**Six-axis heavy payload robot arm with blank gripper**

**Who needs it and why**
- Press shops heat sheet blanks in an oven beside the press. The cold blanks must go from a stack into the oven, over distances too long for standard arms.
- We need a floor-mounted jointed robot arm with six axes and a gripper for these blanks.

**Performance**
- Payload at the tool flange: 150 kg, centre of gravity 240 mm ahead of the flange and 270 mm off its axis
- Reach to the wrist centre: 3,100 mm
- Travel, A1 to A6: ±185°, −146° to 0°, −119° to +155°, ±350°, ±125°, ±350°
- Speed, A1 to A6: 86, 84, 84, 100, 110, 184°/s
- Repeatability: ±0.2 mm
- Blanks: up to 2.6 × 0.9 m and 40 kg

**Limits**
- Mass with floor fixing and gripper: under 1,700 kg, for the customers' cranes
- Foot with its connection panel: within 1.3 × 1.1 m, on a concrete floor

**Interfaces**
- Tool flange: ISO 9409-1-160-6-M10
- Separate control cabinet, supplied with 400 V three-phase; 24 V and air at 6 bar at the foot

**Environment and safety**
- Beside an oven, 10 to 40 °C, dust and scale; drives and electrics to IP65
- All axes hold their position without power
- End stops of A1, A2 and A3 catch the loaded arm at full speed

**Volume and cost**
- 400 a year
- Works cost up to €32,000 without the cabinet

**Our means**
- We machine, fabricate, paint, wire and assemble in house. Contract suppliers cover forging, every usual casting process, extrusion, moulding, gear cutting, heat treatment, springs and electronics.

**Design reasoning**

**What the joints must carry**

- Wrist: the load centre lies √(470² + 270²) = 542 mm from A5. 150 kg there gives 800 N m on A4 and A5. A6 sees 270 mm, or 400 N m.
- A3: 150 kg at 1,501 + 542 = 2,043 mm is 3.0 kN m. A wrist of about 100 kg at 1.5 m adds 1.5, for 4.5 kN m.
- A2, arm flat: about 12.4 kN m (estimate), of which the payload gives 4.8.
- A1's bearing: a tilting moment of about 15 kN m at rest, and 26 at A2's peak (estimates).

**Decisions**

1. **An open arm, not a parallelogram.** A2 stands 350 mm out from A1, the link is 1,250 and the forearm 1,500 with a drop of 55: 350 + 1,250 + 1,501 = 3,101 mm. A parallelogram would let the A3 motor sit low, but it folds flat within 180° and A3 needs 274°. So the A3 motor sits in the elbow.

2. **Wrist motors behind the elbow.** Three motors of 13 kg at the wrist would add 39 × 9.81 × 1.5 = 570 N m to A3. That makes 5.1 kN m against a rated 4.8. Behind A3, with a cast steel weight, they offset the forearm instead. Three concentric shafts carry their torque forward.

3. **Two motor sizes for six axes.** The cost aim decides this: fewer kinds, bought in larger lots. A1 to A3 use a 27 N m motor (80 peak), A4 to A6 one of 9 N m (24 peak). A1 and A2 also share a reducer, as do A4 and A5. Cycloidal reducers, with their small backlash, serve repeatability. At 82% efficiency:

| Axis | Ratio | Rated / peak, kN m |
|---|---|---|
| A1, A2 | 210 | 4.6 / 13.8 |
| A3 | 215 | 4.8 / 14.1 |
| A4, A5 | 165 | 1.2 / 3.2 |
| A6 | 98 | 0.7 / 1.9 |

   A1's main bearings are bought for 30 kN m of tilting. Each motor has a spring-applied brake.

4. **A hydropneumatic counterbalance on A2.** Alone, A2 would need 2.7 times its rated torque. The cylinder's ring area is π/4 × (60.2² − 35²) = 1,880 mm²; at 221 bar it pulls 42 kN and takes about 8.2 kN m, leaving 4.2. A steel spring with the same flat force curve would store about 29 kJ, and at 0.2 kJ/kg weigh about 150 kg.

5. **A trailing stop on A1.** A fixed stop can't allow 370°. A dog under the reducer carries a pawl from one buffer to the other, so the stop closes at ±186.7°. Behind each buffer a soft steel cup folds at about 140 kN over 34 mm: 4.8 kJ, against about 4.5 in the loaded arm. A2 and A3 have polyurethane buffers one degree past their travel.

6. **Sand castings for the large bodies.** At 400 a year a pattern pays, while a die for a body over a metre long doesn't. Weldments would need many curved plates round the hubs. Base, column and link are ductile iron, for stiffness; so is the small tilt housing. Arm housing, extension and wrist fork are A356, because their mass loads A2 and A3. The base's deck thickens from 23 mm at the rim to 32 at the pedestal, with the tilting moment.

7. **Belts round the wrist's corner.** A5 and A6 must be driven across A4. Two sets of bevel gears in an oil-tight fork would do it; two AT5 belts in a dry case cost less, and leave one bevel pair, for A6. On 50 teeth, 24 N m pulls 603 N. The belt bears 24 N/cm × 1.6 cm × 16 teeth = 614 N at full speed.

8. **Steadied shafts.** A free 14 mm shaft over the 1.48 m from its coupling to the bearing in the fork would whirl at about 780 rpm, and A6's turns at 3,000. Bronze bushes at two stations, and a ball bearing round the outer tube, shorten the spans. The longest, from the second bush to the bearing in the fork, is then 605 mm, good for about 4,600 rpm.

9. **Harness and hose.** The harness rolls in a loop of 250 to 300 mm radius round A1, behind a sheet band, then climbs through the link. The main motors' 18 A run on 4 mm². The gripper's hose is clamped to a sprung carriage that gives out 480 mm as the wrist winds it up.

10. **A vacuum gripper.** Fingers need free edges, and magnets fail on non-magnetic blanks. Eight 90 mm cups at 0.6 bar hold 3.0 kN against the blank's 0.4. They span 2.3 × 0.6 m on aluminium box sections. The blank hangs 0.92 m from A5. With the gripper, about 25 kg and nearer in, that is less than 65 × 9.81 × 0.92 = 590 N m, within the 800 above.

11. **A 950 mm floor plate.** Its anchors stand 830 mm apart, or 1,174 across the diagonal. Tilted that way by 26 kN m, one of them pulls 26 / 1.174 = 22 kN, less its quarter of the weight, 3.6 kN.

**Making**

- Large castings: sand-cast with 3 mm of stock, milled, drilled in jigs, painted with their seats masked.
- Floor plate, pads, pawl: plasma-cut. Boxes and band: laser-cut, then folded or rolled.
- Pulleys and couplings: turned C45, broached or slotted; the pulleys are also hobbed. The A6 tilt pulley, on which a seal runs, is 42CrMo4.
- Long shafts: sawn from ground, hardened shafting, splined.
- Gripper frame and bridge: sawn box section.
- Bought: motors, reducers, bearings, seals, belts, guide rollers, bevel gears, accumulators, buffers, connectors, vacuum unit, cups.

**Assembly and service**

1. Anchor the floor plate. Join the A1 reducer and its dog to the column, then add the base with its pawl, and bolt this to the plate.
2. Fit the A1 motor, the A2 reducer and its motor. Hang the link and bolt it on through its lower mouth.
3. Build the arm housing: shafts with pulleys and bushes on, belts before the motor plate. Bolt it on through the upper mouth.
4. Add extension, steady plate, wrist root, A4 reducer and fork.
5. Set the tilting hand in the fork, shim the bevel pair, fit and tension the belts, close the case.
6. Pin the counterbalance in place empty, then charge it.
7. Lay the harness, fill the oil, test earth and brakes, master the axes, fit the gripper.

At service, one cover opens both wrist belts. Plugs in the housing admit a tension gauge to the rear belts.

**Check against the brief**

- Payload: missed for long rests in one pose. With the link near upright and the forearm reaching back, the counterbalance pulls with the load, and A2 holds about 6 kN m against 4.6 rated. The arm may pass through that pose, but must rest there on its brake: the buyer has yet to agree to that, or A2 needs a stronger drive. The rated torques cover A4 to A6. A2 (4.2 of 4.6, more with cold gas) and A3 (4.5 of 4.8) have too little in hand for estimates: both must be summed from the parts' true masses before release.
- Reach: met, 3,101 mm against 3,100.
- Travel: met on A1, A2, A3 and A5, whose stops stand just past the range asked. A4 and A6 are to be tested, since both wind up the gripper's hose: with 2,650 mm of it ahead of the carriage, it might be up to 100 mm short with A4 at −350°. A software limit on A4 would miss the ±350°, so there are 2,750 mm, still to be tried for snagging where they hang slack. With A4 and A6 both at −350° it would wind round almost twice, which is far beyond it: the controller must keep the sum of their angles within ±350°, where each can still make its full travel. Whether that will do is a question to the buyer.
- Speed: met if the motors may run up to 1.5% over their nominal 3,000 rpm, which their supplier must confirm. A5 alone needs 110 × 165 / 6 = 3,025, and A4's roll adds 17.
- Repeatability: to be tested.
- Blanks: met for 2.6 × 0.9 m and 40 kg; the outer cups leave 150 mm overhang at each end. The oven's heat on the cups isn't known yet: they must be chosen for it.
- Mass: met by estimate, 1,465 kg of 1,700.
- Foot: met, 1,151 × 950 mm of 1,300 × 1,100, over the sockets, without plugs. The anchors' hold isn't shown: it must be worked out for the customer's concrete.
- Tool flange, supply: met, by six M10 on a 160 mm circle, and by power, 24 V and air sockets at the foot. The cabinet isn't drawn.
- Temperature, dust and scale, IP65: to be tested. A 72 mm ring, 0.03 tight in aluminium, loses 0.024 when 30 K warmer.
- Holding without power: missed on A2 if the counterbalance loses its gas, otherwise to be tested. Each motor has a brake; A2's must hold 6,000 / 210 = 29 N m in its worst pose. Without the gas the flat arm would drop, so before release this brake must be chosen for 12,400 / 210 = 59 N m. It may lengthen the motor: the supplier must give the length, and the room and the leads behind the shoulder be checked for it.
- End stops: to be tested, above all the cups' folding force. The cups have only 0.3 kJ in hand, and a motor that still drives at its peak would add 75 kN × 34 mm = 2.6 kJ. The buffers of A2 and A3 would fall short at their drives' peak too. So cups and buffers must be lengthened, unless the drives are sure to be cut before the stops. A folded cup is replaced.
- Cost: not costed; bought parts, castings and our hours must be added up against the €32,000. Shared drives, sand castings and wrist belts serve it.

Weak spots that stay open:

- The wrist belts make a quarter twist over as little as 118.8 / 16 = 7.4 belt widths, where about 20 is good practice. They are wearing parts, changed on hours; the belt maker must vouch for load and life at this twist, or bevel gears take their place. With one of these or a rear belt snapped or off, the motor's brake no longer holds the loaded hand: the manual bars people from under the raised hand, and has it emptied and rested on a stand before any belt is slackened.
- A3's peak is 2.9 times its reducer's 4.9 kN m. The supplier must allow this, or the drive's torque be limited.
- The column's A2 flange ring freezes cut off from its risers. The foundry must settle its feeding before release.

The model still lacks A2's stronger brake, any longer cups and buffers, and any change to the flange ring's feeding.

design.py (build123d, millimetres) builds the pieces and their assembly, and ends with product, the parts list, where each made piece names the folder of its shop programs. Its other words: bodies: what moves as one, the first standing still; joins: how the copies of a body hold; joints: a tree, each at 0 in the pose drawn; stops: copies that meet at the end of a range; loops: pins that close a linkage; couples: gears, screws, belts and cables; followers: pushed along until they touch; springs: their two ends; order: each copy with the way it comes from, and how far; show: about six seconds of the product at work; stands: false if it is held, hung or bolted down; mounted: what a wall, door or bench holds; pushed: stays until it is moved on; yearly: how many are made in a year; spec: the ratings, loads, sizes and flows of such a product; drives: what moves each axis; tools: tool points with their payload; harnesses: wires and cables with their ends, holds and runs, cut to length. Part 1 of 6:

FILE: design.py
"""Six-axis heavy payload arm: 150 kg at 3,100 mm, with a frame gripper for sheet blanks."""

import math
from bisect import bisect
from collections import namedtuple
from functools import cache
from itertools import accumulate

from build123d import *


# ---------------------------------------------------------------- axes
PLATE_T, PAD_T = 25, 25
BASE_Z = PLATE_T + PAD_T
SHOULDER_X, SHOULDER_Z = 350, BASE_Z + 750
LINK_L, FOREARM_L, FOREARM_DROP, FLANGE_L = 1250, 1500, 55, 230
POSE = {"A1": 38, "A2": -65.5, "A3": 96, "A4": 100, "A5": 12, "A6": -106}
TRAVEL = {"A1": (-185, 185), "A2": (-146, 0), "A3": (-119, 155), "A4": (-350, 350), "A5": (-125, 125), "A6": (-350, 350)}

# ---------------------------------------------------------------- fits and stock
STOCK, CROWN, DRAFT = 3, 5.5, 0.02  # on cast faces that are machined; the same at the parting; slope away from it
PILOT_PLAY, SPIGOT_PLAY, RUN_PLAY, SLIP, PRESS, K5 = 0.06, 0.2, 0.06, 0.03, 0.02, 0.01  # K5 holds the bearing rings that turn under their load
WARM_FIT = 0.03  # of an outer ring or a pin in aluminium, which is still tight 30 K warmer
LEAD = 0.8  # lead-in chamfer of bores and spigots
EDGE_BREAK = 0.5  # milled; castings, tubes and sheets too large for the tumbler are deburred by hand before their coat, which isn't drawn
PITCH = {3: 0.5, 4: 0.7, 5: 0.8, 6: 1, 8: 1.25, 10: 1.5, 12: 1.75, 16: 2, 20: 2.5, 24: 3}
CLEAR = {3: 3.4, 4: 4.5, 5: 5.5, 6: 6.6, 8: 9, 10: 11, 12: 13.5, 16: 17.5, 20: 22, 24: 25}
HEAD = {3: (5.5, 2.5), 4: (7, 3), 5: (8.5, 4), 6: (10, 5), 8: (13, 6), 10: (16, 8), 12: (18, 10), 16: (24, 14), 20: (30, 17)}  # ISO 4762: head, key
DOG_SCREWS = {5: (6, 3.5, 1.25), 6: (10, 4, 3), 12: (30, 8.5, 6)}  # ISO 4028: length, the dog's diameter and its length
CLINCH = {4: (5.4, 7.9, 2), 5: (6.4, 8.7, 2), 6: (8.7, 11, 4)}  # self-clinching nuts: shank, body, height
LOCKNUTS = {12: (15, 2.8), 16: (19, 2.8), 20: (24, 3), 63: (70, 4)}  # EN 62444, pitch 1.5: flats, height
BONDED_SEALS, BONDED_T = {12: (18, 12.7), 20: (28, 20.7)}, 1.5  # by thread: outside, bore
BEARINGS = {"6910": (50, 72, 12), "6908": (40, 62, 12), "6907": (35, 55, 10), "6916": (80, 110, 16), "6006": (30, 55, 13), "6005": (25, 47, 12), "6004": (20, 42, 12), "6002": (15, 32, 9), "5008": (40, 68, 38)}
CIRCLIPS = {72: (75, 2.5), 68: (71, 2.5), 62: (65, 2), 55: (58, 2), 47: (49.5, 1.75), 32: (33.7, 1.2)}  # DIN 472, by bore: groove, thickness
SHAFT_CLIPS = {50: (47, 2), 35: (33, 1.5), 25: (24.1, 1.2), 14: (13.4, 1)}  # by shaft: DIN 471, and snap rings without lugs inside the tubes
CLIP_PLAY = 0.1
SHEET_T, SHEET_R, CORNER_GAP, FOAM_T, LID_GAP = 3, 3, 0.3, 8, 5.5  # the boxes' corners are welded shut; the beads aren't drawn
START_DRILL = 11  # leaves its point in the floor of a turned recess
FLAT_R = 8.5  # corners that the end mill leaves

# ---------------------------------------------------------------- bought drives
# ring, out: (circle, count, thread); race: bore and width of a main bearing; pins: (radius, angle) of the flange's pin holes
Gear = namedtuple("Gear", "flange spigot carrier back thick high cover ring out race pins", defaults=[()])
# A1 is tilted by 15,200 N m at rest and 26,000 at A2's peak: 65 kN on each of its taper roller bearings, whose load centres lie 400 apart.
MAIN_GEAR = Gear(470, 395, 340, 45, 40, 125, 24, (435, 16, 16), (280, 16, 16), (306, 28), ((216.5, 270), (216.5, -22.5)))
ELBOW_GEAR = Gear(370, 310, 260, 35, 35, 105, 10, (342, 16, 12), (210, 12, 16), (252, 17), ((174, 90),))
WRIST_GEAR = Gear(222, 180, 140, 20, 22, 55, 4, (202, 12, 8), (100, 12, 10), (132, 9))
HAND_GEAR = Gear(194, 156, 124, 20, 22, 55, 4, (176, 12, 8), (76, 8, 10), (116, 9))
INPUT_D, GEAR_CENTRING, GEAR_PIN, FILLER_R = 50, 70, 16, 135
Motor = namedtuple("Motor", "square long plate pilot circle thread hole shaft shaft_l key")  # IEC 60072 flanges FF215 and FF130
MAIN_MOTOR = Motor(192, 270, 18, 180, 215, 12, 14.5, 32, 58, 10)
WRIST_MOTOR = Motor(126, 210, 12, 110, 130, 8, 10, 24, 50, 8)
MOTOR_PITCH, MOTOR_SLIDE, CAM_FLATS = 150, 1.5, 19  # an eccentric slides each outer wrist motor to tension its belt

# ---------------------------------------------------------------- floor plate and base
# Resin is injected through the anchors' washers into their holes in the plate, so each bears in shear: 5.9 kN at A1's peak and 13.9 on its stop, under 20 kN of pull.
PLATE_W, PLATE_HOLE, ANCHOR_AT, ANCHOR_D = 950, 640, 415, 24
BOLT_OUT, BOLT_SIDE = 432, 130
PAD_L, PAD_W = 380, 80
FOOT_Z, BAND_Z, DECK_Z, BAND_TOP, BRUSH_TOP = 88, 108, 135, 408, 422
BAND_R, BAND_T, BAND_ARC, BAND_SCREW_Z = 372, 2, 166, 126
BAND_SCREWS = (-78, -39, 0, 39, 78)
STRAP_ARC, STRAP_Z, STRAP_SCREW = 12, (200, 388), (3, 360)  # over the seam of the band; its screws: angle, height
TURN_Z = 415  # seat of the A1 gear under the column
PEDESTAL_Z = TURN_Z - MAIN_GEAR.high
HUB_WEB, HUB_RECESS = 28, 6  # under the screws of a main gear's carrier
BASE_OUTSIDE = [(0, 47), (452, 47), (450, 78, 6), (390, 84, 6), (388, 111, 3), (377, 112, 3), (375, DECK_Z, 3), (206, DECK_Z, 16), (195, 299, 3), (0, 299)]
BASE_INSIDE = [(0, 10), (364, 10), (368, 47), (358, 112, 14), (189, 103, 20), (180, 259, 14), (0, 259)]  # the deck thickens toward the pedestal, with the tilting moment
LOOP_R = 300  # circle on which the harness rolls behind the band
CONNECTOR_BOX = (240, 200, 150)
CONNECTOR_BOX_X = -514

# ---------------------------------------------------------------- trailing stop of A1
# A dog under the gear tips the pawl from one buffer to the other, and meets it again 1.7 degrees past either end of the travel.
# Each buffer sits in a cup of soft steel, which bears the drive's peak (75 kN) and folds at 140 kN in an overrun at speed: its 34 mm take 4.8 kJ,
# against the 4.5 kJ of the loaded arm at full reach, within the 150 kN that dog, dowel and pawl bear. A folded cup is replaced.
DOG_ANGLE = -MAIN_GEAR.pins[1][1]
DOG, DOG_R, DOG_NOSE, DOG_FLANGE = (124, 90, 38), 218, 44, 24  # long, high, thick
PAWL_SEAT, PAWL_Z, PAWL_OUT, PAWL_T, PAWL_W, PAWL_LEAN, PAWL_BORE = 203.5, 176, 4, 40, 36, 33, 24
PAWL_HALF = [(30, -30, 28), (30, 15, 40), (PAWL_W / 2, 85, 60), (PAWL_W / 2, 154, 6)]
PAWL_BUFFER_AT, PAWL_BUFFER_T, CRUSH_D, CRUSH_BORE, CRUSH_L, CRUSH_FLOOR = 120, 4, 40, 32, 66, 6
RIB_FACET, RIB_BACK, PAWL_CHEEK = (94, 146), 177, (47, 65)  # from and to along the pawl; from the pivot; from and to outward
RIB_FACE = PAWL_W / 2 + PAWL_BUFFER_T + CRUSH_L

# ---------------------------------------------------------------- mastering
# A probe pushes the pin of each cartridge across the gap, into a conical notch on the joint's other link: with A2 at -90 degrees, A3 at 90, and the others at 0.
GAUGE_GAP, SHORT_GAUGE, LONG_GAUGE, NOTCH_D = 2, 20, 58, 8
HOLDER, HOLDER_NOSE, HOLDER_SCREWS = (95, 35, 20), 13, [(-70, -9), (-70, 9)]  # long, wide, thick; the cartridge is at the origin
ZERO_POST_AT, ZERO_POST_Z, ZERO_POST_D, ZERO_PILOT, ZERO_PIN_L = (415, 128), 80, 40, (30, 6), 130
ZERO_PIN_D = 15  # it is tight in its casting, and passes the gear's flange with room
A4_GAUGE_X, A5_GAUGE_X, A6_GAUGE_X, A5_NOTCH_Y = -376, 112, 200, 97

# ---------------------------------------------------------------- column; "out" is measured toward the link arm's side, -Y
# rows: x, bottom, top, left, right, fullness, parting
COLUMN_ROWS = [(-462, 676, 804, -42, 134, 3, 0), (-370, 590, 834, -140, 148, 3.2, 0), (-290, 490, 862, -200, 155, 3.4, 0), (-200, 390, 894, -234, 158, 3.5, 0),
               (-50, 330, 946, -262, 156, 3.6, 0), (110, 340, 992, -254, 132, 3.6, 0), (250, 430, 1020, -214, 118, 3.6, 0), (330, 540, 1020, -184, 108, 3.6, 0), (400, 600, 1000, -166, 100, 3.6, 0)]
COLUMN_TAIL = [(0, -52), (77, -49, 30), (79, 2), (75, 128, 30), (61, 165, 30), (56, 288, 3), (0, 288)]
TAIL_INSIDE = [(0, -34), (38, -34), (60, -14), (60, 120), (40, 160), (38, 190), (29, 210), (29, 330), (0, 330)]
COLUMN_WALL = 13
TURNTABLE_R, TURNTABLE_TOP = 386, 452
TURNTABLE_HUB = [(0, 440), (296, 440), (252, 460, 30), (228, 484, 24), (0, 492)]
TURNTABLE_UNDERSIDE = [(0, 370), (400, 378), (400, 428), (262, 423, 20), (244, 412), (194, 412), (194, 466), (0, 466)]
BARREL = [(0, 145), (248, 138, 4), (258, 0), (252, -120, 300), (208, -250, 22), (0, -257)]
BARREL_INSIDE = [(0, 190), (192, 190), (194, 140), (194, 92), (230, 76), (239, 60), (243, 0), (238, -104), (232, -134), (203, -220), (191, -230), (172, -231), (171, -254), (168, -330), (0, -330)]
MOTOR_BAY = (236, 384, -17, 680)  # window for the A1 motor: width, height, and x and z of its middle
SHOULDER_OUT = 135
PIVOT_X, PIVOT_Z, PIVOT_OUT, PIVOT_BORE, PIVOT_DEEP = -440, 740, 285, 65, 70
STOP_R2, STOP_R3, STOP_SEAT, STOP_EAR = 302, 240, 236, 157
KEY_HOLES = [(74, 76.5, 979.2, -4.5, -15), (75, -80.5, 966.5, 32, -10), (-78, 76.5, 933.7, -3.5, -18.5), (-78, -79, 926.7, 23, -17)]  # over the A1 motor's screws: place, and tilt about X and Y
KEY_HOLE_D = 25
RIM_R, RIM_CLAMPS = 364, (243, 288, 333, 18, 63, 142)
RDC_BOX, RDC_AT = (160, 224, 46), (-200, 262, 632)

# ---------------------------------------------------------------- link arm: X from A2 to A3, Z toward its back
LINK_SEAT = SHOULDER_OUT + MAIN_GEAR.high
LINK_FLOOR = LINK_SEAT + HUB_WEB
LINK_PARTING, LINK_WALL = 305, 11
# rows: x, front, back, inner side, outer side, fullness, parting
LINK_ROWS = [(*row, LINK_PARTING) for row in [(-203, -203, 203, 258, 432, (3, 4)), (40, -203, 203, 258, 440, (3, 4)), (200, -200, 194, 256, 445, (3, 4)), (330, -188, 174, 234, 445, (2.8, 3.4)),
                                              (470, -174, 158, 218, 441, (2.7, 3)), (700, -158, 143, 214, 433, (2.7, 3)), (900, -152, 136, 222, 427, (3, 3)), (1060, -154, 142, 250, 423, (3.6, 3.6)),
                                              (1210, -160, 160, 258, 420, (4.5, 4)), (1410, -160, 160, 258, 412, (4.5, 4))]]
LINK_ENDS = dict(start=(203, "z"), end=(160, "z"))
LOWER_MOUTH = [(-320, -314), (-30, -314, 200), (140, -398, 200), (195, -470), (-320, -470)]
UPPER_MOUTH = [(LINK_L, 0, 132), (900, 0, 36)]
# The peak of A1 bends the hub sideways with 10,100 N m. The clevis' lug carries it along the back of the mouth, and a bead along the front, at 130 MPa.
MOUTH_BEAD = [(-150, -230), (-90, -166, 60), (130, -160, 300), (400, -190), (400, -230)]
CLEVIS_X, CLEVIS_Z, CLEVIS_GAP, CLEVIS_W = 20, 215, 42, 88
BALANCE_OUT = 345

# ---------------------------------------------------------------- arm housing: origin on A3, X toward the wrist
ARM_ROWS = [(-236, -330, 220, -118, 118, 5, 0), (-150, -314, 205, -122, 122, 4.5, 0), (0, -246, 166, -130, 130, 3.5, 0), (200, -212, 122, -138, 138, 2.8, 0), (400, -200, 93, -143, 143, 2.1, 0), (490, -198, 88, -143, 143, 2, 0)]
ARM_WALL = 15
ARM_BACK, ARM_FRONT, MOTOR_PLATE_T = -225, 680, 25
ARM_NOSE = [(0, 462), (138, 462), (149, 478, 14), (149, 505, 14), (137, 530, 40), (135, 683), (0, 687)]
ARM_NOSE_INSIDE = [(0, 440), (118, 440), (132, 484, 10), (132, 504, 10), (121, 530, 20), (122, 650, 14), (58, 652, 4), (58, 760), (0, 762)]  # it follows the collar
ELBOW_OUT, ELBOW_MOTOR_Y = LINK_SEAT - ELBOW_GEAR.high, 150
ELBOW_HUB = [(0, 163), (191, 158, 3), (197, 0), (190, -70, 60), (142, -135, 20), (140, -153, 3), (0, -157)]
ELBOW_INSIDE = [(0, 220), (149, 220), (152, 160), (152, 120), (176, 100, 14), (180, 0), (173, -64, 50), (128, -124, 12), (87, -124, 4), (87, -156), (84, -220), (0, -220)]
BULKHEAD = (-166, -143)
BELT_ROOM = (184, 414, 50)
ARM_TOP, DECK_TILT = 222, 8
EXTENSION_L, EXTENSION_PILOT = 400, 136  # the pilot lies inside the screws, which clamp face on face
EXTENSION_OUTSIDE = [(0, -14), (135, -14), (133, 409), (0, 409)]
EXTENSION_INSIDE = [(0, -80), (58, -78), (58, 25, 4), (122, 26, 12), (121, 355, 12), (103, 370, 6), (103, 470), (0, 473)]
EXTENSION_RING, ROOT_RING = (164, 12, 12), (244, 16, 10)
WEIGHT_OUTLINE = [(-247, 222), (-472, 222, 14), (-472, -222, 14), (-247, -222), (-247, -268), (-520, -262, 70), (-648, 10, 520), (-515, 335, 40), (-247, 268)]
WEIGHT_W, WEIGHT_FOOT, WEIGHT_SCREWS = 96, 28, (136, 488)

# ---------------------------------------------------------------- wrist: origin where A4, A5 and A6 meet
ROOT_X = ARM_FRONT + EXTENSION_L - FOREARM_L
ROLL_X = ROOT_X + 50
FORK_SEAT = ROLL_X + WRIST_GEAR.high
FORK_WEB, FORK_SKIRT, CROTCH_X = 15, -388, -191
FORK_ROWS = [(-396, -133, 133, -133, 133, 2, 0), (-345, -141, 143, -135, 135, 2.1, 0), (-300, -160, 165, -132, 132, 2.5, 0), (-250, -174, 176, -115, 115, 3.2, 0), (-190, -178, 178, -92, 92, 4, 0),
             (-120, -176, 150, -84, 84, 5, 0), (-40, -172, 90, -92, 92, 5, 0)]
CHEEK = [(0, 133), (110, 133), (116, 150, 12), (116, 177, 20), (0, 194)]
FORK_PAD = (-245, -178, 26, 76)  # for a hose bracket: x, y, width, height
FORK_GAP = [(160, -143), (-122, -143, 20), (-152, -105, 20), (-188, -104, 12), (-188, 104, 12), (160, 104)]
FORK_POCKET = [(-290, -50), (-290, -132, 12), (-245, -156, 20), (-140, -158, 5), (-168, -122, 10), (-210, -122, 8), (-210, -50)]
BELT_CASE = [(0, 0, 82), (-276, 48, 34), (-278, 0, 34), (-276, -48, 34)]
CASE_RIM, CASE_FLOOR, COVER_Y, GASKET_T, COVER_T = 18, 124, 192, 1, 6
TILT_OUT, TILT_FAR, NOSE_X = 85, 100, 143
CHEEK_IN = TILT_OUT + WRIST_GEAR.high
CHEEK_SEAT, CHEEK_BORE = CHEEK_IN + 30, 76
TILT_BARREL = [(0, 93), (113, 93), (116, 20, 200), (108, -70, 60), (76, -108), (0, -108)]
TILT_INSIDE = [(0, 150), (87, 148), (87, 58), (97, 45, 12), (92, -60, 30), (70, -80, 10), (44, -80, 5), (42, -56, 4), (24.5, -56), (24.5, -160), (0, -161)]
TILT_NOSE = [(0, 20), (80, 20), (99, 100, 60), (99, 151), (0, 151)]
TILT_NOSE_INSIDE = [(0, 10), (50, 10), (52, 100, 8), (75, 120), (75, 205), (0, 207)]
CAP_CIRCLE, CAP_BORE = 158, 144
# The screws of both wrist carriers draw 43 kN each, which holds 3,900 N m by friction. A steel ring on A4 and hard washers on A5 keep the casting under 200 MPa,
# and two dowels in each joint keep its mastering
PRESSURE_RING, HARD_WASHER, WRIST_DOWEL, WRIST_DOWELS, DOWEL_IN = (117, 50, 0, 3), (20, 10.5, 0, 2), (10, 24), [(55, 0), (-55, 0)], 10
DIAMOND_LAND, DIAMOND_W = 2, 7  # a pilot centres each joint, so the dowels' heads are diamonds that bear only round the axis
TOOL_RING, TOOL_PILOT, TOOL_D = (160, 6, 10), 100, 200  # ISO 9409-1-160-6-M10

# ---------------------------------------------------------------- belts and bevel gears
PULLEY_D = {45: 70.4, 50: 78.35}  # AT5 pulleys to ISO 17396, by their teeth
GROOVE_DEEP, GROOVE_FLOOR = 1.1, 2.7  # the belt's teeth bear on the floor
HOB_MODULE, HOB_ANGLE = 1.5, 20  # the flanks stand at 52 degrees for AT5's 50
SPLINE_W, SPLINE_DEEP, SPLINE_ANGLES = 4, 1.4, (45, 135, 225, 315)  # straight-sided; the motor's peak gives 15 to 40 MPa on the flanks
SPLINE_SLOT, KEYWAY_PLAY = SPLINE_W + 0.05, 0.09  # the slots in the shafts; the keyways on the wrist motors are D10, DIN 6885
BELT_W, WRIST_BELT_W, BELT_T = 20, 16, 2.4
# The belts are of the high-power grade, whose teeth bear 44 N a cm at rest and 24 at 3,000 rpm, with 16 of them counted.
# The motor's peak pulls the rear belts with 670 N of the 770 that they bear at full speed, and the wrist belts with 600 of 615 (1,130 at rest).
MOTOR_TEETH, WRIST_TEETH = 45, 50
REAR_BELT_X = {"A4": -182, "A5": -210}
WRIST_BELT = {"A5": (-276, 172), "A6": (-242, 140)}  # x of the pulley on A4, y of the pulley on A5
# The belts run over the rollers on their teeth, so they are never bent backward. The rollers turn on eccentric sleeves, which a spanner
# sets from the open belt case while a key locks them through the plugs in the fork.
ROLLER_D, ROLLER_W, ROLLER_THROW, ROLLER_SLEEVE_L, CARRIER_T = 40, 22, 2, 30, 53
BEVEL_MODULE, BEVEL_TEETH, BEVEL_FACE, BEVEL_BACK = 2.5, 24, 12, 56
LONG_SHAFTS = {"A4": (40, 32, -148, 1128), "A5": (25, 20, -168, 1236), "A6": (14, 0, -196, 1280)}  # outside, bore, from, to along the arm
# The shafts of A4 and A5 are located at their rear pulleys. Their front ends slide 2 mm each way in greased splines, for the forearm's tolerances and the 0.4 that it grows when warm.
SHAFT_SPLINES = {"A4": [(-152, -125), (1094, 1132)], "A5": [(-172, -147), (1196, 1240)], "A6": [(1253, 1284)]}
BEVEL_SPLINE, A4_INPUT_SPLINE, A4_INPUT_START, A5_INPUT_SPLINE, CROSS_SPLINE = (25, 18, 44), (LONG_SHAFTS["A4"][0], -30, 0), -50, (15, -12, 20), (15, -107, -67)
# Bushes of oil-filled bronze between the long shafts, and a ball bearing round them, lift their whirling speed to about 5,000 rpm. Each bush is set on the inner shaft between two
# snap rings, and slides into the tube with it. Two O-rings centre it there, whatever the bore's tolerance, and damp it; it carries 15 N, at a tenth of the rubbing load that it bears.
STEADY_X, BUSH_L, BUSH_END_PLAY = (260, 700), {"A5": 25, "A6": 18}, 0.2
SHAFT_LEAD = (0.5, 1.4)  # ground at 20 degrees on each end, and in each mouth
BUSH_RUN, BUSH_PLAY, BUSH_CORD, BUSH_SQUEEZE, BUSH_GROOVE = 0.07, 0.4, 1.5, 0.25, (3, 5)  # on the shaft; in the drawn tube; of the O-rings; from each end
Lock = namedtuple("Lock", "hub shaft stations sides thread", defaults=["+-", 6])  # dog-point screws keep a hub in its place along the shaft; the spline drives it
LOCKS = {"A4 rear": Lock(50, 40, [-123], thread=5), "A5 rear": Lock(35, 25, [-159], thread=5), "bevel": Lock(40, 25, [47]), "A6": Lock(26, 14, [1274], "+")}
CROSS_PIN_X = -183
# The bearing sleeve goes in with its bevel gear on, and the shim under its flange sets the backlash.
SLEEVE_PILOT, SLEEVE_GROOVE, SLEEVE_RING, SLEEVE_SCREW_Y, SHIM_T = 66, (62, 88, 91.3), (93, 8, 4), 103.5, 0.5
SHAFT_SEALS = {"Sleeve": (28, 40, 103), "Cross shaft": (18, 28, 136)}  # DIN 3760, 7 wide: shaft, outside, y
END_COVER_T = 7  # shuts the oil room in the carrier of A6, behind the tool flange

# ---------------------------------------------------------------- counterbalance: origin on its pivot, X toward the clevis
# Nitrogen at 160 bar, and oil to 178 bar with the link arm upright. Lying flat it is 221 bar: 42 kN take 8,200 of the 12,400 N m on A2.
BARREL_D, BORE_D, BARREL_X = 80, 60.2, (56, 400)
FOOT_FACE, FOOT_W, HEAD_X = 62, 60, (394, 444)
TIE_PITCH, TIE_L, BOTTLE_Y, BOTTLE_Z, BOTTLE_L = 72, 425, 55, 106, 370
ROD_D, ROD_L, EYE_L, EYE_W = 35, 403, 75, 38
HEAD_OUTLINE = [(36, -36, 16), (BOTTLE_Y, BOTTLE_Z, 25), (-BOTTLE_Y, BOTTLE_Z, 25), (-36, -36, 16)]
EYE_OUTLINE = [(0, 0, 37), (-EYE_L + 3, 16, 3), (-EYE_L + 3, -16, 3)]
RETAINER_W, RETAINER_T = 100, 10
GALLERY_X, GLAND_D, GLAND_COLLAR = 416, 58, 68
# Both pivots are sealed: a double-row roller bearing (79 kN dynamic, 116 static) locates the foot, and a PTFE-lined spherical bearing (166 kN dynamic) aligns the eye.
EYE_BEARING, EYE_BALL, EYE_BALL_W = (25, 47, 18), 40.7, 28  # ISO 12240-1, series G
# (radius, z); the seals slide on over lead-ins of 20 degrees
ROD_CONTOUR = [(ROD_D / 2 - 0.5, 0), (ROD_D / 2, 1.4), (ROD_D / 2, ROD_L - 5), (ROD_D / 2 - 1.8, ROD_L)]
BORE_CONTOUR = [(BORE_D / 2 + 0.5, BARREL_X[0]), (BORE_D / 2, BARREL_X[0] + 0.5), (BORE_D / 2, BARREL_X[1] - 4), (BORE_D / 2 + 1.4, BARREL_X[1])]

# ---------------------------------------------------------------- hose package and gripper
BRIDGE, BRIDGE_X = (240, 150, 8, 230), -90  # box section: width, height, wall, length
RAIL, RAIL_AT = (760, 180, 55), (-270, 95)
# The hose is clamped to a carriage on two rods in the rail. Springs draw it back with 25 N, and the wrist pulls it out through two guide rings, against 87 N at most.
SLIDE_Y, SLIDE_X, SLIDE_STROKE, SLIDE_ROD_D, SLIDE_RODS, SLIDE_ROD_IN = 140, (-625, 85), 480, 12, [(-24, 18), (24, 18)], 12
SLIDE_BLOCK, BLOCK_SCREWS, CARRIAGE, CARRIAGE_Z, RAIL_BUFFER = (20, 70, 35), [(0, -11), (0, 11)], (60, 70, 30), 4, (20, 15, 8, 10)
RETURN_WIRE, RETURN_D, RETURN_COILS, RETURN_FREE, RETURN_FITTED = 1.2, 16, 100, 840, SLIDE_X[1] - SLIDE_X[0] - CARRIAGE[0]
VALVE_BOX, VALVE_AT, VALVE_LID = (270, 125, 130), (-70, -62), 14
CRANK = 28  # between the flange's axis and the gripper's plane
SPINE, BEAM, OUTRIGGER = (50, 100, 5, 1000), (50, 50, 3, 2400), (40, 40, 3, 1240)
BEAM_X, OUTRIGGER_AT, CUP_Y, CUP_FITTING = (330, 930), (370, 720), (-1150, -420, 420, 1150), 85
BEAM_PLATE, BEAM_BOLTS = (90, 160, 10), (62, 130)  # one plate is welded under the spine, and a second clamps the beam to it
WIDE_HOSE, SLIM_HOSE, LOOP_HOSE, TOOL_HOSE = 53, 40, 45, 12  # corrugated conduits, bore 40 and 30; the whole harness in its spring sheath; the sleeved vacuum hose
SPINE_TIES, BEAM_TIES, MOUNT_H = (460, 760), (200, 560, 900), 7
LOOP_STEM, SHORT_STEM, LONG_STEM, STUD_L = 37, 42, 90, 12

# ---------------------------------------------------------------- turned pieces: (diameter, from, to) outside and inside
Round = namedtuple("Round", "outside inside", defaults=[()])
WRIST_ROOT = Round([(212 - SPIGOT_PLAY, -5, 0), (266, 0, 20), (WRIST_GEAR.flange, 20, 50)], [(120, -5, 28), (WRIST_GEAR.spigot, 28, 50)])
TOOL_FLANGE = Round([(188, -52, -38), (TOOL_D, -38, 0)], [(160, -52, -38), (HAND_GEAR.carrier, -38, -32), (20, -32, -8), (TOOL_PILOT, -8, 0)])
ADAPTER = Round([(TOOL_PILOT - PILOT_PLAY, -6, 0), (TOOL_D, 0, 20)], [(20, -6, 20)])
BEARING_CAP = Round([(56, -10, -7), (CAP_BORE - SPIGOT_PLAY, -7, 0), (172, 0, 8)], [(42, -10, 2), (34, 2, 3)])
CENTRING_CAP = Round([(GEAR_CENTRING - PILOT_PLAY, -33, -29), (CHEEK_BORE + 4 * PRESS, -29, 0), (79.5, 0, 8)], [(60, -33, 0)])
BEARING_SLEEVE = Round([(SLEEVE_PILOT - SLIP, 56, TILT_FAR + SHIM_T), (102, TILT_FAR + SHIM_T, SLEEVE_SCREW_Y), (85, SLEEVE_SCREW_Y, 108), (80 + K5, 108, 124)],
                       [(47, 56, 68), (41, 68, 99), (36, 99, 103), (40, 103, 111), (55, 111, 124)])
MOTOR_PULLEY = Round([(40, 5, 28), (PULLEY_D[MOTOR_TEETH], 28, 80)], [(WRIST_MOTOR.shaft, 5, 50.5), (40, 50.5, 80)])
A4_REAR_PULLEY = Round([(60, -195, -193), (PULLEY_D[MOTOR_TEETH], -193, -171), (60, -171, -168), (56, -168, -160), (50 + K5, -160, -118)],
                       [(55 - K5, -195, -176), (48, -176, -172), (42, -172, -148), (38, -148, -128), (40 + SLIP, -128, -118)])
A5_REAR_PULLEY = Round([(60, -223, -221), (PULLEY_D[MOTOR_TEETH], -221, -199), (60, -199, -197), (52, -197, -190), (40, -190, -186), (35 + K5, -186, -150)], [(42, -223, -194), (26, -194, -168), (23, -168, -150)])
A6_COUPLING = Round([(38, -242, -196), (22, -196, -170)], [(WRIST_MOTOR.shaft, -242, -199), (14 + SLIP, -199, -170)])
STEADY_PLATE = Round([(183 - SPIGOT_PLAY, 0, 6), (198, 6, 15), (80, 15, 21)], [(56, 0, 3), (62 - WARM_FIT, 3, 21)])
WRIST_PULLEY_D = PULLEY_D[WRIST_TEETH]
A5_FRONT_PULLEY = Round([(35 + K5, -315, -300), (40, -300, -286), (WRIST_PULLEY_D, -286, -266)], [(25 + SLIP, -315, -298), (23, -298, -266)])
A6_FRONT_PULLEY = Round([(WRIST_PULLEY_D, -252, -232), (26, -232, -201), (20 + K5, -201, -189)], [(14 + SLIP, -252, -244), (12, -244, -217), (15, -217, -189)])
A5_TILT_PULLEY = Round([(21, 154, 155), (26, 155, 162), (WRIST_PULLEY_D, 162, 182)], [(15 + SLIP, 154, 182)])
# Both seal tracks are hard and ground, stand above the splines, and are reached over cones of 20 degrees; no bearing is pressed across them.
A6_TILT_PULLEY = Round([(25 + K5, 22, 96), (SHAFT_SEALS["Sleeve"][0], 100, 111), (30 + K5, 111, 124), (36, 124, 130), (WRIST_PULLEY_D, 130, 157)], [(19, 22, 136), (SHAFT_SEALS["Cross shaft"][1], 136, 145), (32 - K5, 145, 157)])
# The disc's screw clamps the pulley and the inner ring of the 6002 against the shoulder. That bearing locates the shaft, whose spline slides in the gear.
CROSS_SHAFT = Round([(CROSS_SPLINE[0], -103, -63), (SHAFT_SEALS["Cross shaft"][0], -59, 145), (15 + K5, 145, 181.5)])
# Circlips: bore or shaft, the face of the bearing that they hold, and the side of it that they lie on. The inner ring on the A5 rear pulley is set in retaining compound.
BORE_CLIPS = {"Bulkhead": (72, -160, -1), "Rear pulley": (55, -186, -1), "Steady": (62, 15, 1), "Tilt pulley": (32, 154, 1)}
HUB_CLIPS = {"Rear hub": (50, -148, 1), "Front hub": (35, -310, -1)}
ELBOW_COUPLING = Round([(55, 6, 120)], [(MAIN_MOTOR.shaft + SLIP, 6, 120)])
PIVOT_PIN = Round([(PIVOT_BORE + 2 * PRESS, -PIVOT_DEEP, 0), (74, 0, 5), (56, 5, 28), (48, 28, 41), (40 - K5, 41, 78.5)])
PIVOT_GROOVE = (53, -39.5, -30.5)
PAWL_PIN = Round([(PAWL_BORE + 2 * PRESS, -88, 0), (34, 0, 5)])
CRUSH_CUP = Round([(CRUSH_D, 0, CRUSH_L)], [(CLEAR[16], 0, CRUSH_FLOOR), (CRUSH_BORE, CRUSH_FLOOR, CRUSH_L)])
CLEVIS_PIN = Round([(25 - PRESS, -CLEVIS_W + 0.5, 0), (45, 0, 6)])
PISTON = Round([(BORE_D - 0.1, 0, 36), (43, 36, 50)], [(33, 0, 21), (22, 21, 36), (ROD_D + 0.07, 36, 50)])  # its neck centres it on the rod, over an O-ring
PISTON_GROOVE, ROD_GROOVE, RING_CORD = (53.6, 15, 20.4), (31, 4, 7.3), 2.5
ROD_GLAND = Round([(GLAND_D - PILOT_PLAY, -19.5, -6), (GLAND_COLLAR - SPIGOT_PLAY, -6, 0), (GLAND_D, 0, 34)], [(ROD_D + 0.1, -19.5, 28), (38, 28, 34)])  # it guides the rod for 32 mm, in the oil
GLAND_GROOVE, SEAL_GROOVE, WIPER_GROOVE = (54, -16, -12.7), (45, 13, 22), (43, 26, 30)  # O-ring; ISO 5597; ISO 6195
# On A2 and A3 a buffer on the link arm meets a second one a degree past the travel. The drive's peak and the loaded arm give 61 and 76 kN;
# the pins bear 150 kN, the spigot in shear and the foot against tipping. At that force the pair on A2 is squeezed by 48 mm and has taken 3.6 kJ, against the 3.2 of the
# loaded arm at full speed, and the pair on A3 by 32 mm, 2.4 kJ against 1.0. The spigots in the aluminium arm housing are twice as long, and bear with 140 MPa.
STOP_SPIGOT, BUFFER_D = 46, {"A2": 125, "A3": 100}
STOP_PIN, ELBOW_STOP_PIN = (Round([(STOP_SPIGOT - PILOT_PLAY, -deep, 0), (80, 0, 14), (50, 14, 64)], [(21, -deep, 42), (31, 42, 64)]) for deep in (12, 24))
ELBOW_SHAFT, PULLEY_DISC, PULLEY_FLANGE = (MAIN_MOTOR.shaft, 0, 58.2, 328), (86, CLEAR[5], 0, 3), (77, 60.2, 0, 2)  # outside, bore, from, to


# ================================================================ frames
def on(axis, x=0, y=0, z=0):
    """The plane through a point that looks along an axis, such as "-Y"."""
    way = [(1 if axis[0] == "+" else -1) * (axis[1] == name) for name in "XYZ"]
    return Plane((x, y, z), x_dir=(0, 1, 0) if axis[1] == "X" else (1, 0, 0), z_dir=way)


def polar(r, angle):
    return r * math.cos(math.radians(angle)), r * math.sin(math.radians(angle))


def circle_of(d, count, *_):
    return [polar(d / 2, (k + 0.5) * 360 / count) for k in range(count)]


def corners(w, h):
    return [(w / 2, h / 2), (-w / 2, h / 2), (-w / 2, -h / 2), (w / 2, -h / 2)]


def turntable_spot(r, angle):
    """A place on the turntable's drafted top."""
    x, y = polar(r, angle)
    return on("+Z", x, y, TURNTABLE_TOP - (abs(y) - 12) * DRAFT)


HARNESS_SLOT = [(*polar(338, 163), 44), (*polar(420, 180), 40), (*polar(365, 193), 60)]
BASE = Rot(0, 0, -POSE["A1"])
PAWL_PIVOT = Rot(0, 0, 180 + DOG_ANGLE) * on("+X", PAWL_SEAT, 0, PAWL_Z).location  # on the base
LINK = Pos(SHOULDER_X, 0, SHOULDER_Z) * Rot(0, POSE["A2"], 0)
ARM = LINK * Pos(LINK_L, 0, 0) * Rot(0, POSE["A3"], 0)
DECK = Pos(BRIDGE_X, 0, ARM_TOP) * Rot(0, DECK_TILT, 0) * Pos(-BRIDGE_X, 0, 0)  # on the arm housing
SHAFTS = ARM * Pos(0, 0, -FOREARM_DROP)
ROOT = SHAFTS * Pos(FOREARM_L, 0, 0)
FORK = ROOT * Rot(POSE["A4"], 0, 0)
TILT = FORK * Rot(0, POSE["A5"], 0)
FLANGE = TILT * Pos(FLANGE_L, 0, 0) * Rot(POSE["A6"], 0, 0)
TOOL = FLANGE * on("+X").location * Rot(0, 0, 90)
GRIP = FLANGE * Pos(ADAPTER.outside[-1][2], 0, 0) * Rot(0, -CRANK, 0)
CLEVIS = (LINK * Pos(CLEVIS_X, -BALANCE_OUT, CLEVIS_Z)).position
CYLINDER = Pos(PIVOT_X, -BALANCE_OUT, PIVOT_Z) * Rot(0, -math.degrees(math.atan2(CLEVIS.Z - PIVOT_Z, CLEVIS.X - PIVOT_X)), 0)
ROD = CYLINDER * Pos(math.hypot(CLEVIS.X - PIVOT_X, CLEVIS.Z - PIVOT_Z), 0, 0)

# ================================================================ machined features
# Seat: a round face, cleared to "reach" above it; "clear" is open already, "boss" stays, "mouth" is the height of a pilot's lead-in.
Seat = namedtuple("Seat", "name plane d reach clear boss mouth points", defaults=[0, 0, 0, [(0, 0)]])
Flat = namedtuple("Flat", "name plane w h reach r", defaults=[FLAT_R])
Drilled = namedtuple("Drilled", "name plane points d depth reamed deeper", defaults=[False, 1])  # deeper: the drill than the reamer
Tapped = namedtuple("Tapped", "name plane points d depth through pitch", defaults=[False, None])
MIDDLE = [(0, 0)]


def ring_tapped(name, plane, ring, depth):
    return Tapped(name, plane, circle_of(*ring), ring[2], depth)


def ring_drilled(name, plane, ring, depth):
    return Drilled(name, plane, circle_of(*ring), CLEAR[ring[2]], depth)


def stud_seat(name, plane, thread=12, d=28, reach=14, depth=15, **how):
    """A spot face with a thread in its middle."""
    return [Seat(name, plane, d, reach), Tapped(name, plane, MIDDLE, thread, depth, **how)]


def case_seat(name, plane, gear, depth, reach=12):
    """Face, pilot and threads for a gear's case."""
    return [Seat(name + " face", plane, gear.flange + 30 * (gear.flange > 300) + 8, reach, gear.spigot - 12),
            Seat(name + " pilot", plane.offset(-gear.back - 2), gear.spigot, gear.back + 3, gear.spigot - 2 * STOCK - 3, mouth=gear.back + 2),
            ring_tapped(name + " screws", plane, gear.ring, depth)]


def carrier_seat(name, plane, gear, face):
    """Recess for a main gear's carrier, the screws' face behind it, and the oil plug."""
    behind = Plane(plane.offset(-HUB_WEB).origin, plane.x_dir, -plane.z_dir)
    return [Seat(name + " rim", plane.offset(HUB_RECESS), face, 8, gear.carrier - 4), Seat(name + " recess", plane, gear.carrier, HUB_RECESS + 4, mouth=HUB_RECESS),
            Seat(name + " screw face", behind, gear.out[0] + 30, 5, boss=gear.out[0] - 32), ring_drilled(name + " screws", plane, gear.out, HUB_WEB),
            *stud_seat(name + " oil plug", behind, 16, 30, 5, HUB_WEB, through=True, pitch=1.5)]


def radial(r, angle, z):
    return Plane((*polar(r, angle), z), x_dir=(0, 0, 1), z_dir=(*polar(1, angle), 0))


def stop_seat(plane, depth, points=MIDDLE, through=False, pin=STOP_PIN):
    """Face, recess and thread for stop pins."""
    deep = 1 - pin.outside[0][1]
    floor = plane.offset(-deep)
    return [Seat("stop face", plane, 90, 6, points=points), Seat("stop recess", floor, STOP_SPIGOT, deep + 1, mouth=deep, points=points), Tapped("stop pin", floor, points, 20, depth, through)]


def buffer_angle(axis, radius):
    """From the end of an axis' travel to the fixed buffer."""
    return 2 * math.degrees(math.asin(BUFFER_D[axis] / 2 / radius)) + 1


def eyebolt_seat(x, y, z, lean=0):
    """The top of a casting, where an eyebolt lifts it; the eyebolts come out before the robot runs."""
    return Plane(Pos(x, y, z) * Rot(0, lean, 0))


def notch(plane):
    return Drilled("reference notch", plane, MIDDLE, NOTCH_D, 0.3)


def zero_pin_hole(plane, gear, out):
    return Drilled("zero pin", plane, [polar(*gear.pins[0])], ZERO_PIN_D - WARM_FIT, out + ZERO_PIN_L - ZERO_PIN_OUT, True, 0)


def circlip_groove(plane, bore):
    d, thick = CIRCLIPS[bore]
    return Seat("circlip groove", plane, d, thick + CLIP_PLAY)


def clip_groove(sizes, size, face, side):
    """Diameter, from and to of a circlip's groove in a round piece."""
    d, thick = sizes[size]
    return d, *sorted((face, face + side * (thick + CLIP_PLAY)))


def bush_clips(axis):
    return [(LONG_SHAFTS[axis][0], x + side * (BUSH_L[axis] / 2 + BUSH_END_PLAY), side) for x in STEADY_X for side in (-1, 1)] if axis in BUSH_L else []


CLIP_GROOVES = {name: clip_groove(sizes, *clip) for sizes, clips in ((CIRCLIPS, BORE_CLIPS), (SHAFT_CLIPS, HUB_CLIPS)) for name, clip in clips.items()}
LINK_GAUGE_OUT = LINK_PARTING + STOCK
ZERO_PIN_OUT = LINK_GAUGE_OUT - LONG_GAUGE - GAUGE_GAP
A1_HOLDER = Plane(turntable_spot(*ZERO_POST_AT).location * Rot(-math.degrees(math.atan(DRAFT)), 0, ZERO_POST_AT[1]) * Pos(0, 0, -12 * DRAFT))
ZERO_POST_SEAT, ZERO_POST_L = on("+Z", *polar(*ZERO_POST_AT), ZERO_POST_Z), round(A1_HOLDER.origin.Z - GAUGE_GAP - ZERO_POST_Z)
ZERO_POST = Round([(ZERO_PILOT[0] - SLIP, 1 - ZERO_PILOT[1], 0), (ZERO_POST_D, 0, ZERO_POST_L)])
ZERO_POST_CUTS = [Tapped("stud", on("-Z", z=1 - ZERO_PILOT[1]), MIDDLE, 20, 34), notch(on("+Z", z=ZERO_POST_L))]
ZERO_PIN, ZERO_PIN_CUTS = Round([(ZERO_PIN_D, -ZERO_PIN_L, 0)]), [notch(on("+Z"))]
HOLDER_CUTS = [Tapped("cartridge", on("+Z", z=HOLDER[2]), MIDDLE, 12, HOLDER[2], True), Drilled("screws", on("+Z", z=HOLDER[2]), HOLDER_SCREWS, CLEAR[6], HOLDER[2])]

PAWL_PIN_SEAT = Plane(PAWL_PIVOT).offset(PAWL_CHEEK[1] + 0.5)
PAWL_BUFFERS = [Plane(PAWL_PIVOT * Rot(0, 0, -side * PAWL_LEAN) * on("-X" if side > 0 else "+X", side * RIB_FACE, PAWL_BUFFER_AT, PAWL_OUT + PAWL_T / 2).location) for side in (1, -1)]
DRAIN_SEAT = radial(390, 142, 98)  # a hose leads the oil of A1 here
BASE_BOLTS = [(u * BOLT_OUT - v * side, v * BOLT_OUT + u * side) for u, v in ((1, 0), (0, 1), (-1, 0), (0, -1)) for side in (-BOLT_SIDE, BOLT_SIDE)]
BAND_TURNS = (BAND_ARC / 2 + 0.1, -BAND_ARC / 2 - 0.1)
STRAP_NUTS = [side * (BAND_TURNS[0] - STRAP_SCREW[0]) for side in (1, -1)]
STRAP_SEATS = [radial(BAND_R + 2 * BAND_T, side * STRAP_SCREW[0], STRAP_SCREW[1]) for side in (1, -1)]
BOX_FEET = [(-440, -60), (-440, 60)]
BASE_EARTHS = [(-440, 172), (-440, -172)]  # for the connector box's bond and the cabinet's 16 mm2 conductor, on bare metal
FORK_POCKET_SCREWS = corners(140, 2 * BOLT_OUT)  # two fork pockets are bolted on here to carry the whole robot, or eyebolts to lift the base
ANCHORS = corners(2 * ANCHOR_AT, 2 * ANCHOR_AT)
DECK_CLAMP = on("+Z", *polar(LOOP_R, 135), DECK_Z - 1)
PLATE_CUTS = [Tapped("base bolts", on("+Z", z=PLATE_T), BASE_BOLTS, 24, PLATE_T, True), Drilled("anchors", on("+Z", z=PLATE_T), ANCHORS, CLEAR[ANCHOR_D], PLATE_T)]
PAD_CUTS = [Drilled("base bolts", on("+Z", z=PAD_T), [(0, BOLT_SIDE), (0, -BOLT_SIDE)], CLEAR[24], PAD_T)]
DECK_DRAINS = Drilled("drains", on("+Z", z=DECK_Z), circle_of(660, 4), 8, 26)
BASE_CUTS = [Seat("sole", on("-Z", z=BASE_Z), 1020, 4, 720),
             *carrier_seat("A1", on("+Z", z=PEDESTAL_Z), MAIN_GEAR, 410),
             Seat("band seat", on("+Z", z=BAND_Z), 786, 29, boss=2 * BAND_R),
             *[Flat("bolt pad", on("+Z", *polar(BOLT_OUT + 2, a), FOOT_Z), *((84, PAD_L + 16) if a % 180 == 0 else (PAD_L + 16, 84)), 4) for a in (0, 90, 180, 270)],
             Drilled("base bolts", on("+Z", z=FOOT_Z), BASE_BOLTS, CLEAR[24], FOOT_Z - BASE_Z),
             Tapped("connector box", on("+Z", z=FOOT_Z), BOX_FEET, 8, 16), Tapped("earth", on("+Z", z=FOOT_Z), BASE_EARTHS, 8, 18),
             Tapped("fork pockets", on("+Z", z=FOOT_Z), FORK_POCKET_SCREWS, 20, FOOT_Z - BASE_Z, True),
             *stud_seat("harness clamp", DECK_CLAMP, reach=2, depth=26, through=True), Drilled("pawl pin", PAWL_PIN_SEAT, MIDDLE, PAWL_BORE, 97, True),
             *[Tapped("crush cup", seat, MIDDLE, 16, 23) for seat in PAWL_BUFFERS], Tapped("drain valve", DRAIN_SEAT, MIDDLE, 12, 35, True, 1.5),
             Seat("zero post face", ZERO_POST_SEAT, ZERO_POST_D + 4, 8), Seat("zero post pilot", ZERO_POST_SEAT.offset(-ZERO_PILOT[1]), ZERO_PILOT[0], ZERO_PILOT[1] + 1, mouth=ZERO_PILOT[1]),
             Tapped("zero post", ZERO_POST_SEAT, MIDDLE, 20, ZERO_POST_Z - BASE_Z, True),
             *[Tapped("band screw", radial(BAND_R, turn + a, BAND_SCREW_Z), MIDDLE, 6, 12) for turn in BAND_TURNS for a in BAND_SCREWS]]

A1_SEAT, A2_SEAT = on("-Z", z=TURN_Z), on("-Y", SHOULDER_X, -SHOULDER_OUT, SHOULDER_Z)
PIVOT_SEAT = on("-Y", PIVOT_X, -PIVOT_OUT, PIVOT_Z)
PIVOT_LOCK = on("-X", PIVOT_X - 58, -PIVOT_OUT + PIVOT_DEEP / 2, PIVOT_Z)
A2_BUFFERS, A2_STOP_SEAT = [-TRAVEL["A2"][0] + buffer_angle("A2", STOP_R2), -TRAVEL["A2"][1] - buffer_angle("A2", STOP_R2)], A2_SEAT.offset(STOP_EAR - SHOULDER_OUT)
LOOP_CLAMP, TAIL_CLAMP = on("-Z", *polar(LOOP_R, 135), 426), on("-Z", PIVOT_X, -205, 682)
RISER_CLAMP = Plane(Pos(-320, 15, 531) * Rot(0, 0, -2) * Rot(0, 53.5, 0) * on("-Z", z=-0.3).location)
KEY_HOLE_SEATS = [Plane(Pos(x, y, z) * Rot(*tilt, 0)) for x, y, z, *tilt in KEY_HOLES]
RDC_SEAT, RDC_FEET = on("+Y", *RDC_AT), [(-10, -90), (-10, 90)]
COLUMN_EYE = eyebolt_seat(45, 0, 992)  # over its centre of gravity
COLUMN_BOSS = on("-Y", 10, -160, 600)  # a spare seat for a hose holder

COLUMN_CUTS = [Seat("datum", on("+Z", SHOULDER_X, 10, SHOULDER_Z + 255), 130, 4),  # it stands on this flat while its foot is milled
               *case_seat("A1", A1_SEAT, MAIN_GEAR, 30), *case_seat("A2", A2_SEAT, MAIN_GEAR, 28),
               *stop_seat(A2_STOP_SEAT, 30, [polar(STOP_R2, a) for a in A2_BUFFERS], True), zero_pin_hole(A2_SEAT, MAIN_GEAR, SHOULDER_OUT),
               Seat("pivot face", PIVOT_SEAT, 124, 5, 56), Seat("pivot bore", PIVOT_SEAT.offset(-PIVOT_DEEP - 1), PIVOT_BORE, PIVOT_DEEP + 2, 56, mouth=PIVOT_DEEP + 1),
               Tapped("pivot lock", PIVOT_LOCK, MIDDLE, 12, 27, True),
               *stud_seat("loop clamp", LOOP_CLAMP, reach=4, depth=25, through=True), *stud_seat("tail clamp", TAIL_CLAMP, reach=8), Tapped("riser clamp", RISER_CLAMP, MIDDLE, 12, COLUMN_WALL + 1, True),
               *[Tapped("rim clamp", on("-Z", *polar(RIM_R, a), 426), MIDDLE, 12, 26, True) for a in RIM_CLAMPS],
               Tapped("gauge holder", A1_HOLDER, HOLDER_SCREWS, 6, 22, True), *[Drilled("key hole", seat, MIDDLE, KEY_HOLE_D, 20) for seat in KEY_HOLE_SEATS],
               Seat("resolver box seats", RDC_SEAT, 44, 5, points=RDC_FEET), Tapped("resolver box", RDC_SEAT, RDC_FEET, 8, 16), Tapped("eyebolt", COLUMN_EYE, MIDDLE, 20, 36, True),
               Tapped("spare holder", COLUMN_BOSS, MIDDLE, 12, 24, True)]

CLEVIS_FACE = on("-Y", CLEVIS_X, -BALANCE_OUT - CLEVIS_W / 2, CLEVIS_Z)
CLEVIS_BACK = on("+Y", CLEVIS_X, -BALANCE_OUT + CLEVIS_W / 2, CLEVIS_Z)
STOP_SEATS = [on("+Y", x, -STOP_SEAT) for x in (STOP_R2, LINK_L - STOP_R3)]
LINK_CLAMPS = [on("-Y", x, -LINK_FLOOR) for x in (70, 975)]
LINK_GAUGES = [on("-Y", x, -LINK_GAUGE_OUT) for x in (-MAIN_GEAR.pins[0][0], LINK_L + ELBOW_GEAR.pins[0][0])]
LINK_EYES = [eyebolt_seat(156.5, -BALANCE_OUT, 208.5, 20), eyebolt_seat(960, -LINK_PARTING, 149)]  # on its back
LINK_CUTS = [Seat("sprue stub", on("+Y", 0, -LINK_SEAT + 8), 56, 54),
             *carrier_seat("A2", on("+Y", 0, -LINK_SEAT), MAIN_GEAR, 404), *carrier_seat("A3", on("+Y", LINK_L, -LINK_SEAT), ELBOW_GEAR, 320),
             *[cut for seat in STOP_SEATS for cut in stop_seat(seat, 29)],
             *[cut for seat in LINK_GAUGES for cut in (Tapped("gauge", seat, MIDDLE, 12, 15), Drilled("gauge pin", seat, MIDDLE, 9, LONG_GAUGE))],
             *[cut for seat in LINK_CLAMPS for cut in stud_seat("harness clamp", seat, d=40, reach=9)],
             Seat("clevis face", CLEVIS_FACE, 52, 6), Seat("clevis back", CLEVIS_BACK, 38, 52), Drilled("clevis pin", CLEVIS_FACE, MIDDLE, 25, CLEVIS_W, True),
             Tapped("eyebolt", LINK_EYES[0], MIDDLE, 16, 28), Tapped("eyebolt", LINK_EYES[1], MIDDLE, 16, 26, True)]

A3_SEAT, A3_MOTOR_SEAT = on("-Y", y=-ELBOW_OUT), on("+Y", y=ELBOW_MOTOR_Y)
BACK_FACE, FRONT_FACE = on("-X", ARM_BACK, 0, -FOREARM_DROP), on("+X", ARM_FRONT, 0, -FOREARM_DROP)
A3_BUFFERS = [TRAVEL["A3"][1] - 180 + buffer_angle("A3", STOP_R3), TRAVEL["A3"][0] + 180 - buffer_angle("A3", STOP_R3)]
PLATE_SCREWS = corners(208, 100) + corners(204, 300)
BRIDGE_FEET = [(-185, 45), (-185, -45), (0, 0)]
BELT_PORTS = [on("+Y", x + 2, 118, side * MOTOR_PITCH / 2 - FOREARM_DROP) for x, side in zip(REAR_BELT_X.values(), (1, -1))]  # a tension gauge reaches each rear belt here
ARM_CLAMPS = [on("+Z", 395, 0, 100), on("+Y", 300, 150, -40), on("+Y", -110, 132, -190)]
ARM_BOSS = on("-Y", -125, -130, -195)  # a spare seat for a hose holder
GUIDE_SEAT = radial(131, 45, 380)
ARM_EYE, WEIGHT_EYE = eyebolt_seat(111, 0, 192, 30), eyebolt_seat(-470, 0, 323.5, 14)
BULKHEAD_GROOVE = circlip_groove(on("-X", BORE_CLIPS["Bulkhead"][1], 0, -FOREARM_DROP), BORE_CLIPS["Bulkhead"][0])
ARM_CUTS = [*case_seat("A3", A3_SEAT, ELBOW_GEAR, 24),
            *stop_seat(A3_SEAT, 34, [polar(STOP_R3, a) for a in A3_BUFFERS], True, ELBOW_STOP_PIN), zero_pin_hole(A3_SEAT, ELBOW_GEAR, ELBOW_OUT),
            Seat("motor face", A3_MOTOR_SEAT, 290, 8, 168), Seat("motor pilot", A3_MOTOR_SEAT.offset(-8), MAIN_MOTOR.pilot, 9, 168, mouth=8),
            Tapped("motor screws", A3_MOTOR_SEAT, circle_of(MAIN_MOTOR.circle, 4), 12, 27, True),
            Flat("back face", BACK_FACE, 250, 560, 8), Tapped("motor plate", BACK_FACE, PLATE_SCREWS, 8, 18), Tapped("weight", BACK_FACE, corners(*WEIGHT_SCREWS), 12, 30),
            Seat("bearing seat", BULKHEAD_GROOVE.plane.offset(-BEARINGS["6910"][2]), 72 - WARM_FIT, 19, 56, mouth=18), Seat("shaft way", on("-X", BULKHEAD[1] + 2, 0, -FOREARM_DROP), 66, 8, 56),
            Tapped("eyebolt", ARM_EYE, MIDDLE, 16, 27), Tapped("spare holder", ARM_BOSS, MIDDLE, 12, 13),
            Seat("front face", FRONT_FACE, 280, 8, 110), Seat("front pilot", FRONT_FACE.offset(-6), EXTENSION_PILOT, 7, 110, mouth=6),
            Tapped("extension", FRONT_FACE, circle_of(*EXTENSION_RING), 12, 30, True),
            Seat("bridge seats", Plane(DECK), 44, 5), Flat("bridge seats", Plane(DECK * Pos(BRIDGE_FEET[0][0], 0)), 44, 136, 5), Tapped("bridge", Plane(DECK), BRIDGE_FEET, 10, 17),
            *[cut for seat in BELT_PORTS for cut in stud_seat("belt port", seat, 16, 26, 5, 27, through=True, pitch=1.5)],
            *[cut for seat in ARM_CLAMPS for cut in stud_seat("harness clamp", seat, d=44, reach=5, depth=16)]]

EXTENSION_END, EXTENSION_WEB = on("+Z", z=EXTENSION_L), 22
EXTENSION_CUTS = [Seat("spigot end", on("-Z", z=-5), 280, 8, 110), Seat("rear face", on("-Z"), 280, 6, boss=EXTENSION_PILOT - SPIGOT_PLAY, mouth=5),
                  ring_drilled("arm screws", on("-Z"), EXTENSION_RING, EXTENSION_WEB + 4),
                  Seat("front face", EXTENSION_END, 276, 8, 200), Seat("front pilot", EXTENSION_END.offset(-7), 212, 8, 200, mouth=7), ring_tapped("wrist screws", EXTENSION_END, ROOT_RING, 18),
                  *stud_seat("hose guide", GUIDE_SEAT, reach=4)]
WEB_FACE = Seat("screw face", on("+Z", z=EXTENSION_WEB), 183, 5)

MOTOR_PLACES = [(0, MOTOR_PITCH), (0, -MOTOR_PITCH), (0, 0)]
MOTOR_PLATE_OUTLINE = [(x, y, 55) for x, y in corners(120, 428)]
MOTOR_FACE = on("+Z", z=MOTOR_PLATE_T)
TENSION_CAMS = [(0, side * (MOTOR_PITCH - WRIST_MOTOR.square / 2 - CAM_FLATS / 2)) for side in (1, -1)]
